Hi, we'd like to add a garden pinwheel to the range: a bright, flashing, rustling wheel on a stake that keeps birds off seedlings and soft fruit and looks cheerful while it does it. Gardeners push it into a bed or pot and leave it out from spring to autumn, in sun and rain. It's a garden item and won't be sold as a toy. We expect 500,000 a year. It has to be made and bagged for about 80 US cents, because it sells from a hook for a few dollars.

The wheel should be 220 to 280 mm across and the whole thing under 500 mm tall. With 90 mm of stake in the soil, the blades should pass at least 80 mm above the ground. It ships flat in our standard bag, 210 mm square and 25 mm thick when full. Long pieces have to lie along an edge, as they burst the seams when packed corner to corner. Keep it under 45 g for postage. The buyer puts it together by hand, with no tools.

It should start turning in a light 2 m/s breeze from the front, with no oiling, ever. In a 10 m/s gust the stake mustn't yield, the blades should stay 10 mm clear of it even if the wheel is standing still, and a gust from behind mustn't throw the wheel off. People will lean on it when they plant it, so allow for a 100 N push down the stake.

**Design reasoning**

**What the wind and the hand do**

A 10 m/s gust has a pressure of ½ × 1.2 × 10² = 60 Pa. On a full 251 mm disc (0.0495 m²) with a drag coefficient of 1.2, that is 3.6 N, from the front or from behind. The other big load is the 100 N planting push. At 2 m/s the thrust is only 0.14 N, so friction decides whether the wheel starts.

**A deep wheel in a thin bag**

A pinwheel needs scoops, and the bag is 25 mm thick. A rigid moulded wheel would have to be shallower than that. I want about twice the depth, so the blades will be springy film, cut and packed flat, which the buyer curls onto the hub. PET film 0.2 mm thick, embossed and metallised on the roll, brings the flash with it. The tightest curl has a 15 mm radius, so the surface strain is 0.1 / 15 = 0.7%. That is elastic: the film needs no heat, and its spring keeps the scoops open. Leaving out a forming step serves the 80 cents directly.

Each sheet comes from a 185 mm square and carries four blades. Every blade has a forked outer tip and a pierced corner that curls forward to the axis. Four blades leave wide gaps. Cutting eight from one sheet would give each only 45° of film and a much narrower scoop. I use two identical sheets, 45° apart. The centre hole is an eight-pointed star, so the same sheet fits the hub's two keys in either position, and one steel-rule die cuts both. A five-lobed flower of the same film covers the blade ends.

**Holding the film apart**

The curled film pushes the front and rear of the hub apart with roughly 1 N, by estimate. Two short separate hubs would be cheaper to mould, but a 3.6 N gust beats that spring and would slide the front one back. One sleeve, 69.8 mm long, therefore fixes both ends. It has a flange and a spigot at each end, and the first blade end lies 48 mm ahead of its sheet's centre.

One ring design closes both ends. It snaps over two barbed fingers whose tips span 8.5 mm, against a 7.7 mm ring bore. They must close by 0.8 mm to release it. Once the spindle is in, it leaves them only 0.5 mm, so it locks the rings on. The front stack is nine films, 1.8 mm. I leave 0.3 mm of play so that a thick stack still lets the barbs catch.

**Spinning without oil**

Bought ball bearings would take too much of 80 cents. The sleeve is HDPE and runs dry on a 4.5 mm PP spindle, in two bores of 4.8 mm, each 8 mm long. Their outer ends are 47 mm apart, so the 0.3 mm play tilts the wheel by 0.3 / 47, or 0.8 mm at the blade tips. Thrust goes through a closed ring at the sleeve's rear to a shoulder on the axle. At 2 m/s its friction is about 0.14 N × 0.3 × 3.2 mm = 0.13 N·mm, and the wheel's weight adds a similar amount. A few thousandths of a newton on the scoops balances that.

A red cap keeps the wheel on. Three hooked fingers inside it snap into a groove in the spindle. The spindle's end meets the cap's floor before the cap can reach the hub, so 1.2 mm of end play remains however hard it is pushed. A screw would need a tool.

**Keeping the blades off the stake**

The film bulges backward when curled and bends further in a gust. A pin straight through the stake would need a drilled tube and a long spacer. Instead, one PP moulding combines a socket for the tube, an arm and the spindle. The shoulder is 70 mm ahead of the stake's axis, which puts the rear film 74 mm in front of the tube with the wheel pushed fully back. With a 45 mm arm and a 7 mm tube, I estimate that a blade standing still in a 10 m/s gust would come back 28 mm and stop about 8 mm from the stake, which is too close. The longer arm adds 25 mm and the thicker coupler takes back up to 3.8 mm, which leaves 8 + 25 − 3.8 = 29 mm. The arm is a cross of 2 mm ribs, since a solid 7.5 mm bar would cool slowly and sink.

**A stake that fits along the bag's edge**

Even the smallest wheel allowed needs 110 + 80 + 90 = 280 mm from tip to axle, so a one-piece stake can't lie along a 210 mm edge. I split it into tubes of 170 and 118 mm, joined by a coupler.

The tube is black rigid PVC, 12 mm outside with a 1 mm wall. In loose soil the bending peaks at the top of the ground point, 278 mm below the axle: 3.6 × 278 = 1,000 N·mm. Over a section modulus of 87.8 mm³ that is 11 MPa, and PVC yields at about 45. The diameter is set by planting, as people will lean on the top. Taken as pinned at the point's tip and under the hand, 322 mm apart, and as tube all the way, with a modulus of 2,800 MPa, the stake buckles at π² × 2,800 × 527 / 322² = about 140 N. A 7 mm tube with a 2 mm wall would go at roughly 30 N and save only 1.3 g.

The sockets must grip without tools. A round bore 0.2 mm tight would have to stretch, and would take several hundred newtons to seat. I use a bore with three flats and clear lobes between them, so the wall only bends. The tube's thin wall gives a little too. My estimate is 30 to 45 N. The tube is held to ±0.04 mm and the sockets to ±0.05 mm, so the fit stays between 0.11 and 0.29 mm tight. At 0.1 mm nominal, the loosest pairs would hardly grip. As it is they hold about 16 N when new. PP relaxes under steady strain, so whether the point then comes up with the stake in autumn has to be tested on aged sockets.

**Making it**

At 500,000 a year the six moulded shapes justify steel tools, and the tubes are extruded and cut to length.

- The sleeve is moulded lying flat. Its slots and side window run along the mould's pull, and a short core from each end forms a seamless bearing.
- The ring parts on its film face.
- The elbow, coupler and point lie flat over side cores. The gripping bores have no draft, so those cores are polished.
- The cap's hooks have 45° backs so that they can strip off the core pin. The tool sleeve around the fingers draws back first to give them room.

Nothing is bought in finished; film and resin come as stock.

**Putting it together**

The buyer pushes the point, coupler, upper tube and elbow together on the lower tube. Both flat sheets go on the sleeve's keys from behind, 45° apart, and the rear ring snaps on. The eight blade ends are hooked over the front spigot in turn, where the barbs hold them. The flower and front ring follow. The wheel slides onto the spindle and the cap snaps on.

**Check against the brief**

- Wheel 220 to 280 mm: met, 251 mm.
- Height under 500 mm: met, at most 443 mm with a blade pointing straight up.
- Blades 80 mm above the soil: met, about 101 mm.
- Bag: met. The film is 185 mm square, the longest tube 170 mm, the elbow 157 mm, and the thickest piece, the sleeve's flange, 18 mm. With the pieces side by side on the three films, that makes 18.6 mm of the 25 mm.
- Under 45 g: to be weighed. It is about 42 g by estimate, which leaves 3 g for the bag and instructions; they have to go on the scales too.
- No tools: to be tested. No joint is designed to need one, but the tightest pairs of tube and socket may take 45 × 0.29 / 0.2 = 65 N by estimate, which weaker hands may still find stiff.
- Starts at 2 m/s, without oil: to be tested. I expect about 1.1 m/s.
- Stake in a 10 m/s gust: the tube holds by calculation when cool, 11 against 45 MPa. Black PVC softens in hot sun, so its yield strength at that heat has to be checked. The sockets are to be tested, and so is the hold of 90 mm of loose soil.
- Blades 10 mm clear: to be tested. I estimate 57 mm at rest, 33 mm or more when turning, and about 29 mm for a wheel standing still in a 10 m/s gust. If a blade doesn't shed load as it folds, it will come back further than the 28 mm I reckon with; the brief allows it 57 − 10 = 47 mm. The test is to load the blades of a standing wheel as the gust would.
- Gust from behind: to be tested. I expect the cap to hold at least 16 N against 3.6 N.
- 100 N planting push: to be tested. With the hand on the top, the stake buckles at about 140 N by calculation, but that leaves out any give in the sockets. The point is 14.6 mm thick, where a 7 mm tube would need only 9.2 mm, so it pushes aside 2.5 times the soil, and firm ground may want more than 100 N. The instructions will say to loosen firm ground first and to push straight over the tube, as the arm isn't made to be leaned on.
- Spring to autumn outdoors: to be tested. The black pieces should stand sun best; the coloured ones need watching. The resins and the film need UV stabiliser, and the film's aluminium a lacquer against rain; neither is specified yet.
- 80 cents: not costed. The flat film, shared ring, plain bearings and extruded tube serve it, but pieces, packing and tools have to be priced before tooling is ordered.

The stake still sways. A 10 m/s gust bends the tubes back by some 10 to 16 mm, and any give in the sockets adds to that. Above about 20 m/s the tube may keep a lean. A 7 mm tube would disturb seedlings less, but it would bend over four times as far, and the planting push has to come first. The wheel doesn't follow the wind either: the user turns it to face the usual breeze, and socket friction holds it there.

Two tests hold up release: I won't sign for tooling until they show that the stake can be leaned on and that the blades stay clear of it.

design.py (build123d, millimetres) builds the pieces and their assembly, and ends with product, the parts list, where each made piece names the folder of its shop programs. Its other words: bodies: what moves as one, the first standing still; joins: how the copies of a body hold; joints: a tree, each at 0 in the pose drawn; flexible: thin and springy; order: each copy with the way it comes from, and how far; show: about six seconds of the product at work; stands: false if it is held, hung or bolted down; mounted: what a wall, door or bench holds; digs: goes into the ground; carries: the load of its use; yearly: how many are made in a year; spec: the ratings, loads, sizes and flows of such a product; tolerances: datums, sizes and fits that matter, by piece.

FILE: design.py
"""Holographic pinwheel: two film sheets sprung into scoops on one hub, on an elbow axle and a two-part stake."""
import math

from build123d import *


# Film: bought on the roll, embossed and metallised
FILM = 0.2
FILM_HOLE = 7.8  # in the eyes and the flower
STAR_TIP, STAR_ROOT, STAR_R = 6.2, 3.8, 0.5  # a sheet's centre hole, with a point for each blade of the rotor
BLADES = 4  # a sheet
ROTOR_DEPTH = 48  # from a sheet's centre to its first eye
ROTOR_TURN = 33.5  # the first blade's tip, up from the horizontal
FLOWER_TURN = 28
LOBES, LOBE_AT, LOBE_R, VALLEY_R = 5, 18, 14, 0.5

# One blade in the flat, tip along x: (x, y, corner radius). Its long edge is a side of a 185 mm square.
BLADE = [
    (14, 0, 4), (26, 0.5, 15),  # root
    (71.5, -26, 22), (95.5, 0, 20),  # S-shaped edge
    (126.5, -3.5, 0.4), (117.5, 6, 0.5), (129.5, 1.5, 0.4),  # forked tip, rounded against cuts and tears
    (13, 118, 7.5), (1.5, 104.5, 7.5),  # eye
    (28.5, 86.5, 8), (28, 23.5, 15), (10.5, 9.5, 4),  # inner edge
]
# The sheet is cut flat, and springs into its scoops when the eyes are hooked on the hub (0.7% strain, all elastic).
# Bends in the flat: (heading, distance from the centre, middle radius, angle)
ROOT = (25, 18, 20, 15)  # leans the blade into the wind
CURL = (91, 22, 17, 105)
RETURN_R = 15  # brings the eye flat onto the hub

# Mouldings
WALL, DRAFT = 1.5, 0.6
LEAD = 0.3  # lead-in chamfers

# Hub: one sleeve sets the rotor's depth and takes the film's spring; the same ring closes both its ends
RING_D, RING_T, RING_EDGE_R = 22, 2, 1
RING_H, COLLAR_D, RING_BORE, RECESS_D, RECESS = 5.5, 10.5, 7.7, 12.5, 0.9
SLEEVE_D, FLANGE_D, BEARING_L, WINDOW = 9.5, 18, 8, 5.2
SPIGOT_D, SPIGOT_TIP_D, SPIGOT_BORE, CHEEK, SLOT = 7.5, 6.7, 5, 2, 1
BARB, BARB_L, BARB_LAND, BARB_ARC = 0.4, 2, 0.5, 50
FILM_PLAY = 0.3  # lets a ring pass its barbs over the thickest stack
KEY_PLAY, KEY_LAP = 0.15, 0.5  # the keys in the star holes, and how far they reach into the ring's recess
RUN_PLAY, END_PLAY = 0.3, 1.2

# Elbow axle
SPINDLE_D, SPINDLE_ROOT_R, SPINDLE_LEAD, SPINDLE_LEAD_L = 4.5, 0.4, 0.5, 3
ARM_D, ARM_L, RIB, SHOULDER_D = 7.5, 70, 2, 8.5
ELBOW_DROP, ELBOW_SOCKET, KNEE_R = 30, 20, 1

# Cap
CAP_FLANGE_D, CAP_FLANGE_T, CAP_EDGE_R = 14, 1.2, 0.6
CAP_D, CAP_NOSE_D, CAP_DOME_R = 11, 10.5, 3
CAP_H, CAP_SOCKET = 10.5, 9
FINGERS, FINGER_L, FINGER_T = 3, 8, 1.1  # inside the dome
HOOK_D, HOOK_AT, HOOK_LAND = 3.8, 1.2, 0.3  # they snap into the spindle's groove and press on its floor
HOOK_BACK = 0.35  # a 45 degree ramp behind each hook, so that it strips off the core pin unharmed
GROOVE_D, GROOVE_W, HOOK_PLAY = 3.85, 2, 0.2

# Stake
AXLE_Z = 317
TUBE_D = 12
TUBE_WALL = 1
TUBE_TOL = 0.04  # plus or minus on the diameter: vacuum-sized, so that every tube is tight in every socket
SOCKET_D = 14.6  # outside of elbow, coupler and point
GRIP, GRIP_FLATS, GRIP_LOBE_R, GRIP_LEAD = 0.2, 3, 5.55, 3  # a socket: interference, flats, radius between them, lead-in
MOUTH_D, STOP_BORE = 12.6, 11  # at a socket's mouth and beyond its ledge
COUPLER_L, COUPLER_Z = 41, 188
COUPLER_STOP = 1.5
POINT_L, POINT_SOCKET = 39, 22
NOSE_L, NOSE_D, NOSE_R, NOSE_BLEND_R = 12, 3.5, 1.5, 10

# Worked out
PITCH = 360 / BLADES
SLOPE = math.tan(math.radians(DRAFT))
LOWER_TUBE_Z = POINT_L - POINT_SOCKET
LOWER_TUBE_L = COUPLER_Z - COUPLER_STOP / 2 - LOWER_TUBE_Z
UPPER_TUBE_Z = COUPLER_Z + COUPLER_STOP / 2
UPPER_TUBE_L = AXLE_Z - ELBOW_DROP + ELBOW_SOCKET - UPPER_TUBE_Z
REAR_STACK, FRONT_STACK = 2 * FILM, (2 * BLADES + 1) * FILM
EYE_LEVELS = [ROTOR_DEPTH + 2 * k * FILM for k in range(BLADES)]  # the other sheet's eyes lie between these
FLANGE_SPAN = ROTOR_DEPTH - REAR_STACK - 2 * FILM_PLAY
REAR_SPIGOT, FRONT_SPIGOT = (FILM_PLAY + stack + RING_H + BARB_L + SLOT + WALL for stack in (REAR_STACK, FRONT_STACK))
# Along the spindle, forward from the axle's shoulder. The film's spring holds each stack against its ring.
REAR_FLANGE = END_PLAY / 2 + REAR_SPIGOT
REAR_FILM = REAR_FLANGE - FILM_PLAY - REAR_STACK
FRONT_RING_AT = REAR_FILM + ROTOR_DEPTH + FRONT_STACK
CAP_AT = REAR_FLANGE + FLANGE_SPAN + FRONT_SPIGOT + END_PLAY / 2
SPINDLE_L = CAP_AT + CAP_SOCKET
# The sleeve's ends: (flange's film face, film stack, spigot's length, its tip's diameter)
ENDS = [(Rot(X=180), REAR_STACK, REAR_SPIGOT, SPIGOT_D), (Pos(Z=FLANGE_SPAN), FRONT_STACK, FRONT_SPIGOT, SPIGOT_TIP_D)]


def sheet_outline():
    """The corners of the flat sheet: (x, y, radius)."""
    turned = [(Vector(x, y).rotate(Axis.Z, k * PITCH), r) for k in range(BLADES) for x, y, r in BLADE]
    return [(p.X, p.Y, r) for p, r in turned]


def star_outline():
    """The corners of a sheet's centre hole: (x, y, radius)."""
    turned = [Vector(r, 0).rotate(Axis.Z, k * PITCH / 4) for k, r in enumerate([STAR_TIP, STAR_ROOT] * 2 * BLADES)]
    return [(p.X, p.Y, STAR_R) for p in turned]


def rounded(corners):
    with BuildSketch() as shape:
        with BuildLine():
            FilletPolyline([c[:2] for c in corners], radius=[c[2] for c in corners], close=True)
        make_face()
    return shape.sketch


def bend_line(bend, share=0):
    """The plane across the flat at that share of a bend."""
    heading, start, radius, angle = bend
    return Plane.YZ.rotated((0, 0, heading)).offset(start + radius * math.radians(angle * share))


def bent(bend, share=1):
    """Where the film goes that lies beyond that share of a bend."""
    heading, start, radius, angle = bend
    arc = radius * math.radians(angle * share)
    return Rot(Z=heading) * Pos(start, 0, radius) * Rot(Y=-angle * share) * Pos(-start - arc, 0, -radius) * Rot(Z=-heading)


def blade_bends(level):
    """Root, curl, and the return that lays the eye face down at that level."""
    scoop = bent(ROOT) * bent(CURL)
    up = Plane(scoop.inverse()).z_dir
    heading, angle = math.degrees(math.atan2(up.Y, up.X)), math.acos(-up.Z)
    short = level - (scoop * bent((heading, 0, RETURN_R, math.degrees(angle)))).position.Z
    return ROOT, CURL, (heading, short / math.sin(angle), RETURN_R, math.degrees(angle))


def flat_sheet():
    sheet, star = rounded(sheet_outline()), rounded(star_outline())
    with BuildPart() as flat:
        with BuildSketch():
            add(sheet)
            add(star, mode=Mode.SUBTRACT)
        extrude(amount=FILM / 2, both=True)
    return flat.part


def flat_blade():
    """One blade of the flat sheet, from just inside its root bend."""
    return split(flat_sheet(), bend_line(ROOT).offset(-1)).solids().sort_by(SortBy.VOLUME)[-1]


def curled_blade(level):
    """One blade from its root outward: a loft round each bend, and the flat that follows it."""
    blade, bends = flat_blade(), blade_bends(level)
    rolls, flats, place = [], [], Location()
    for bend, following in zip(bends, (*bends[1:], None)):
        shares = [k / 10 for k in range(11)]
        rolls.append([place * bent(bend, s) * blade.intersect(bend_line(bend, s)).face() for s in shares])
        place = place * bent(bend)
        flat = split(blade, bend_line(bend, 1))
        flats.append(place * (split(flat, bend_line(following), Keep.BOTTOM) if following else flat))
    with BuildPart() as curled:
        for sections, flat in zip(rolls, flats):
            loft(sections)
            add(flat)
    return curled.part


def make_blade_sheet():
    flat, blades = flat_sheet(), [curled_blade(level) for level in EYE_LEVELS]
    with BuildPart() as sheet:
        add(flat)
        Box(2 * ROOT[1], 2 * ROOT[1], 1, rotation=(0, 0, ROOT[0]), mode=Mode.INTERSECT)  # the centre stays flat
        for k, blade in enumerate(blades):
            add(blade, rotation=(0, 0, k * PITCH))
        with Locations((0, 0, ROTOR_DEPTH)):  # through the four eyes
            Hole(FILM_HOLE / 2, depth=FRONT_STACK)
    return sheet.part


def make_flower():
    with BuildPart() as flower:
        with BuildSketch() as outline:
            Circle(LOBE_AT)
            with PolarLocations(LOBE_AT, LOBES):
                Circle(LOBE_R)
            fillet(outline.vertices().group_by(lambda v: round(Vector(v).length))[0], VALLEY_R)
            Circle(FILM_HOLE / 2, mode=Mode.SUBTRACT)
        extrude(amount=FILM)
    return flower.part


def sectors(count, arc, first=0):
    """Planes through the z axis from which evenly spaced sectors of that arc are revolved."""
    return [Plane.XZ.rotated((0, 0, first + k * 360 / count - arc / 2)) for k in range(count)]


def sleeve_end(stack, length, tip_d):
    """Bearing, flange and spigot, with the film's side of the flange on z = 0. Slots free two barbed fingers, which
    the spindle locks once it is in; the cheeks between them carry a closed thrust ring at the tip."""
    foot, crest, catch = SPIGOT_D / 2, RING_BORE / 2 + BARB, FILM_PLAY + stack + RING_H
    finger, lean, bore = catch + BARB_L, SLOPE * FLANGE_D / 2, (SPINDLE_D + RUN_PLAY) / 2
    with BuildPart() as end:
        with BuildSketch(Plane.XZ):
            Polygon((bore, -BEARING_L), (SLEEVE_D / 2, -BEARING_L), (SLEEVE_D / 2, -WALL), (FLANGE_D / 2, lean - WALL),
                    (FLANGE_D / 2, -lean), (foot, 0), (foot, finger + SLOT), (tip_d / 2, length),
                    (SPIGOT_BORE / 2, length), (SPIGOT_BORE / 2, 0), (bore, 0), align=None)
        revolve(axis=Axis.Z)
        with BuildSketch(*sectors(2, BARB_ARC, 90)):  # barbs
            Polygon((foot - LEAD, catch), (crest, catch), (crest, catch + BARB_LAND), (foot - LEAD, finger), align=None)
        revolve(axis=Axis.Z, revolution_arc=BARB_ARC)
        with BuildSketch(Plane.YZ):  # slots behind each finger and over its tip
            with Locations((CHEEK / 2, finger + SLOT)):
                Rectangle(SLOT, finger + SLOT - lean, align=(Align.MIN, Align.MAX))
                Rectangle(foot, SLOT, align=(Align.MIN, Align.MAX))
            mirror(about=Plane.YZ)
        extrude(amount=foot, both=True, taper=-DRAFT, mode=Mode.SUBTRACT)
    return end.part


def make_hub_sleeve():
    """One spool from the rear film to the front film, open at the sides between its two bearings."""
    star, ends = rounded(star_outline()), [place * sleeve_end(*sizes) for place, *sizes in ENDS]
    with BuildPart() as sleeve:
        with Locations((0, 0, FLANGE_SPAN / 2)):
            Cylinder(SLEEVE_D / 2, FLANGE_SPAN - 2 * BEARING_L)
        with BuildSketch(Plane.YZ):
            with Locations((0, FLANGE_SPAN / 2)):
                Rectangle(WINDOW, FLANGE_SPAN - 2 * BEARING_L)
        extrude(amount=SLEEVE_D, both=True, taper=-DRAFT, mode=Mode.SUBTRACT)
        add(ends)
        chamfer(sleeve.edges().group_by(Axis.Z)[0].sort_by(SortBy.RADIUS)[0], LEAD / 2)  # clears the spindle's root
        with BuildSketch(Plane.XY.offset(LEAD)):  # two keys hold the sheets half a pitch apart
            add(star)
            offset(amount=-KEY_PLAY)
            Rectangle(FLANGE_D, CHEEK - LEAD, mode=Mode.INTERSECT)
            Circle(SPIGOT_D / 2 - LEAD, mode=Mode.SUBTRACT)
        extrude(amount=-(LEAD + FILM_PLAY + REAR_STACK + KEY_LAP))
    return sleeve.part


def make_hub_ring():
    """Lies on the film at z = 0; the barbs catch the end of its collar."""
    with BuildPart() as ring:
        with BuildSketch():
            Circle(RING_D / 2)
        extrude(amount=RING_T)
        fillet(ring.edges().sort_by(Axis.Z)[-1], RING_EDGE_R)
        with BuildSketch():
            Circle(COLLAR_D / 2)
        extrude(amount=RING_H, taper=DRAFT)
        Hole(RECESS_D / 2, depth=RECESS)  # room for the keys
        with Locations((0, 0, RING_H / 2)):
            Cone(RING_BORE / 2 + LEAD, RING_BORE / 2, RING_H, mode=Mode.SUBTRACT)
    return ring.part


def socket(depth, beyond):
    """The room for a tube's end, from the mouth at z = 0. Three parallel flats grip the tube, and the lobes between
    them stay clear of it, so the wall bends and need not stretch. A smaller bore goes on beyond the ledge."""
    grip, stop = (TUBE_D - GRIP) / 2, STOP_BORE / 2
    with BuildPart() as room:
        with BuildSketch() as lobed:
            RegularPolygon(grip, GRIP_FLATS, major_radius=False, rotation=90)
            fillet(lobed.vertices(), GRIP_LOBE_R)
        extrude(amount=depth)
        with BuildSketch(Plane.XZ):
            Polygon((0, 0), (MOUTH_D / 2, 0), (grip - GRIP / 2, GRIP_LEAD), (stop, GRIP_LEAD), (stop, depth),
                    (stop - SLOPE * beyond, depth + beyond), (0, depth + beyond), align=None)
        revolve(axis=Axis.Z)
    return room.part


def make_elbow_axle():
    """The origin is where the stake's axis meets the spindle's; the socket looks down, the spindle along -y."""
    with BuildPart() as elbow:
        with BuildSketch(Plane.XY.offset(-ELBOW_DROP)):
            Circle(SOCKET_D / 2)
        extrude(amount=ELBOW_DROP + ARM_D / 2 + WALL)
        fillet(elbow.edges().sort_by(Axis.Z)[-1], KNEE_R)
        with BuildSketch(Plane.XZ):  # cross-ribbed arm
            Rectangle(ARM_D, RIB)
            Rectangle(RIB, ARM_D)
        extrude(amount=ARM_L - WALL)
        with BuildSketch(Plane.XZ.offset(ARM_L)):  # thrust shoulder
            Circle(SHOULDER_D / 2)
        extrude(amount=-WALL)
        with BuildSketch(Plane.XZ.offset(ARM_L)):
            Circle(SPINDLE_D / 2)
        extrude(amount=SPINDLE_L)
        tip = elbow.faces().sort_by(Axis.Y)[0]
        chamfer(tip.edges(), SPINDLE_LEAD, SPINDLE_LEAD_L, reference=tip)  # leads through the hub and spreads the cap's fingers
        fillet(elbow.edges().filter_by_position(Axis.Y, -ARM_L - 0.1, -ARM_L + 0.1).sort_by(SortBy.RADIUS)[0], SPINDLE_ROOT_R)
        with BuildSketch(Plane.XZ.offset(ARM_L + CAP_AT + HOOK_AT + HOOK_BACK + HOOK_PLAY)):  # groove for the cap's hooks
            Circle(SPINDLE_D)
            Circle(GROOVE_D / 2, mode=Mode.SUBTRACT)
        extrude(amount=-GROOVE_W, mode=Mode.SUBTRACT)
        with Locations((0, 0, -ELBOW_DROP)):
            add(socket(ELBOW_SOCKET, ELBOW_DROP - ELBOW_SOCKET + ARM_D / 2), mode=Mode.SUBTRACT)
    return elbow.part


def make_cap():
    """A dome over three hooked fingers. The spindle bottoms between them, which leaves the rotor its end play."""
    bore, crest = SPINDLE_D / 2, HOOK_D / 2
    root, lean = bore + FINGER_T, SLOPE * FINGER_L
    with BuildPart() as cap:
        with BuildSketch(Plane.XZ) as profile:
            Polygon((0, 0), (CAP_FLANGE_D / 2, 0), (CAP_FLANGE_D / 2, CAP_FLANGE_T), (CAP_D / 2, CAP_FLANGE_T),
                    (CAP_NOSE_D / 2, CAP_H), (0, CAP_H), align=None)
            fillet(profile.vertices().group_by(Axis.Y)[-1].sort_by(Axis.X)[-1], CAP_DOME_R)
            fillet(profile.vertices().group_by(Axis.Y)[1], CAP_EDGE_R)
            Polygon((0, 0), (bore + LEAD / 2, 0), (crest, HOOK_AT - HOOK_LAND), (crest, HOOK_AT), (bore, HOOK_AT + HOOK_BACK),
                    (bore, CAP_SOCKET), (0, CAP_SOCKET), align=None, mode=Mode.SUBTRACT)  # bore and hooks
            Polygon((root - lean, 0), (root + SLOT + lean, 0), (root + SLOT, FINGER_L), (root, FINGER_L),
                    align=None, mode=Mode.SUBTRACT)  # room for the fingers to spread
        revolve(axis=Axis.Z)
        with BuildSketch(Plane.XY.offset(FINGER_L)):  # slots between the fingers
            with PolarLocations(bore + FINGER_T / 2, FINGERS):
                Rectangle(FINGER_T + 1.5 * SLOT, SLOT)
        extrude(dir=(0, 0, -1), amount=FINGER_L, taper=-DRAFT, mode=Mode.SUBTRACT)
    return cap.part


def tube(length):
    with BuildPart() as cut:
        with BuildSketch():
            Circle(TUBE_D / 2)
            Circle(TUBE_D / 2 - TUBE_WALL, mode=Mode.SUBTRACT)
        extrude(amount=length)
    return cut.part


def make_lower_tube():
    return tube(LOWER_TUBE_L)


def make_upper_tube():
    return tube(UPPER_TUBE_L)


def make_coupler():
    with BuildPart() as coupler:
        with BuildSketch():
            Circle(SOCKET_D / 2)
        extrude(amount=-COUPLER_L / 2)
        with Locations((0, 0, -COUPLER_L / 2)):
            add(socket((COUPLER_L - COUPLER_STOP) / 2, COUPLER_STOP), mode=Mode.SUBTRACT)
        mirror(about=Plane.XY)
    return coupler.part


def make_ground_point():
    with BuildPart() as point:
        with BuildSketch(Plane.XZ):
            with BuildLine():
                FilletPolyline((0, 0), (NOSE_D / 2, 0), (SOCKET_D / 2, NOSE_L), (SOCKET_D / 2, POINT_L), (0, POINT_L),
                               radius=(0, NOSE_R, NOSE_BLEND_R, 0, 0), close=True)
            make_face()
        revolve(axis=Axis.Z)
        hollow = LOWER_TUBE_Z - NOSE_L
        with Locations(Pos(Z=POINT_L) * Rot(X=180)):
            add(socket(POINT_SOCKET, hollow), mode=Mode.SUBTRACT)
        with Locations((0, 0, (NOSE_L + WALL) / 2)):  # cored nose
            Cone(NOSE_D / 4, STOP_BORE / 2 - SLOPE * hollow, NOSE_L - WALL, mode=Mode.SUBTRACT)
    return point.part


def on_spindle(ahead, turn=0):
    """A place so far ahead of the axle's shoulder, with z toward the wind."""
    return Pos(0, -ARM_L - ahead, AXLE_Z) * Rot(X=90) * Rot(Z=turn)


if __name__ == "__main__":
    blade_sheet, hub_ring = make_blade_sheet(), make_hub_ring()
    assembly = Compound(children=[
        Location() * make_ground_point(),  # Ground point-1
        Pos(Z=LOWER_TUBE_Z) * make_lower_tube(),  # Lower tube-1
        Pos(Z=COUPLER_Z) * make_coupler(),  # Coupler-1
        Pos(Z=UPPER_TUBE_Z) * make_upper_tube(),  # Upper tube-1
        Pos(Z=AXLE_Z) * make_elbow_axle(),  # Elbow axle-1
        on_spindle(REAR_FLANGE, ROTOR_TURN) * make_hub_sleeve(),  # Hub sleeve-1
        on_spindle(REAR_FILM + FILM / 2, ROTOR_TURN) * blade_sheet,  # Blade sheet-1
        on_spindle(REAR_FILM + 3 * FILM / 2, ROTOR_TURN + PITCH / 2) * blade_sheet,  # Blade sheet-2
        on_spindle(REAR_FILM) * Rot(X=180) * hub_ring,  # Rear ring-1
        on_spindle(FRONT_RING_AT - FILM, FLOWER_TURN) * make_flower(),  # Flower-1
        on_spindle(FRONT_RING_AT) * hub_ring,  # Front ring-1
        on_spindle(CAP_AT) * make_cap(),  # Cap-1
    ])

UP, DOWN, FRONT, BACK = [0, 0, 1], [0, 0, -1], [0, -1, 0], [0, 1, 0]
product = {
    "name": "Holographic pinwheel",
    "yearly": 500000,
    "pieces": {
        "Blade sheet": {"folder": "blade_sheet", "material": "PET", "finish": "aluminium", "flexible": True},
        "Flower": {"folder": "flower", "material": "PET", "finish": "#e6dfec plastic", "flexible": True},
        "Hub sleeve": {"folder": "hub_sleeve", "material": "HDPE", "finish": "#e4ea14 plastic"},
        "Rear ring": {"folder": "hub_ring", "material": "PP", "finish": "#e4ea14 plastic"},
        "Front ring": {"folder": "hub_ring", "material": "PP", "finish": "#e4ea14 plastic"},
        "Elbow axle": {"folder": "elbow_axle", "material": "PP", "finish": "black plastic"},
        "Cap": {"folder": "cap", "material": "PP", "finish": "#cc0818 plastic"},
        "Upper tube": {"folder": "upper_tube", "material": "PVC", "finish": "black plastic"},
        "Lower tube": {"folder": "lower_tube", "material": "PVC", "finish": "black plastic"},
        # Coupler and point are translucent
        "Coupler": {"folder": "coupler", "material": "PP", "finish": "#aec416 plastic"},
        "Ground point": {"folder": "ground_point", "material": "PP", "finish": "#aec416 plastic"},
    },
    "bodies": {
        "stake": ["Ground point-1", "Lower tube-1", "Coupler-1", "Upper tube-1", "Elbow axle-1", "Cap-1"],
        "rotor": ["Hub sleeve-1", "Blade sheet-1", "Blade sheet-2", "Rear ring-1", "Flower-1", "Front ring-1"],
    },
    "joins": [
        # Pushed home by hand with 30 to 45 N, as the thin socket springs toward round.
        ["Ground point-1", "Lower tube-1", "press"],
        ["Coupler-1", "Lower tube-1", "press"],
        ["Upper tube-1", "Coupler-1", "press"],
        ["Elbow axle-1", "Upper tube-1", "press"],
        ["Cap-1", "Elbow axle-1", "snap"],
        ["Rear ring-1", "Hub sleeve-1", "snap"],
        ["Front ring-1", "Hub sleeve-1", "snap"],
    ],
    "tolerances": {name: {"features": [{"at": [TUBE_D / 2, 0, ELBOW_SOCKET / 2], "size": [-TUBE_TOL, TUBE_TOL]}]}
                   for name in ("Lower tube", "Upper tube")},
    # The rotor also floats along the spindle by its end play, and the wind holds it against the shoulder
    "joints": [{"name": "spin", "type": "hinge", "on": "stake", "moves": "rotor", "at": [0, -ARM_L, AXLE_Z], "axis": FRONT}],
    # Both sheets go on the keys flat, from behind. When the rear ring is on, the eyes are hooked in turn over the front
    # spigot, whose barbs keep them there for the flower and the front ring.
    "order": [
        {"put": ["Lower tube-1"]},
        {"put": ["Ground point-1"], "from": DOWN, "travel": 30},
        {"put": ["Coupler-1"], "from": UP, "travel": 30},
        {"put": ["Upper tube-1"], "from": UP, "travel": 30},
        {"put": ["Elbow axle-1"], "from": UP, "travel": 30},
        {"group": "rotor", "steps": [
            {"put": ["Hub sleeve-1"]},
            {"put": ["Blade sheet-2"], "from": BACK, "travel": 15},
            {"put": ["Blade sheet-1"], "from": BACK, "travel": 15},
            {"put": ["Rear ring-1"], "from": BACK, "travel": 15},
            {"put": ["Flower-1"], "from": FRONT, "travel": 15},
            {"put": ["Front ring-1"], "from": FRONT, "travel": 15},
        ]},
        {"put": ["@rotor"], "from": FRONT, "travel": 90},
        {"put": ["Cap-1"], "from": FRONT, "travel": 15},
    ],
    "show": [{"move": {"spin": 1440}, "seconds": 6, "steady": True}],

    "carries": [{"on": ["Hub sleeve-1"], "newtons": 3.6, "way": BACK}],
    "spec": {"size": [250, None, 440], "grams": 42,
             "loads": [{"on": "Elbow axle-1", "newtons": 100, "way": DOWN}]},  # the push that plants it
    "stands": False,
    "mounted": ["Ground point-1"],  # the soil holds it, and some 50 mm of the lower tube too
    "digs": ["Ground point-1"],
}
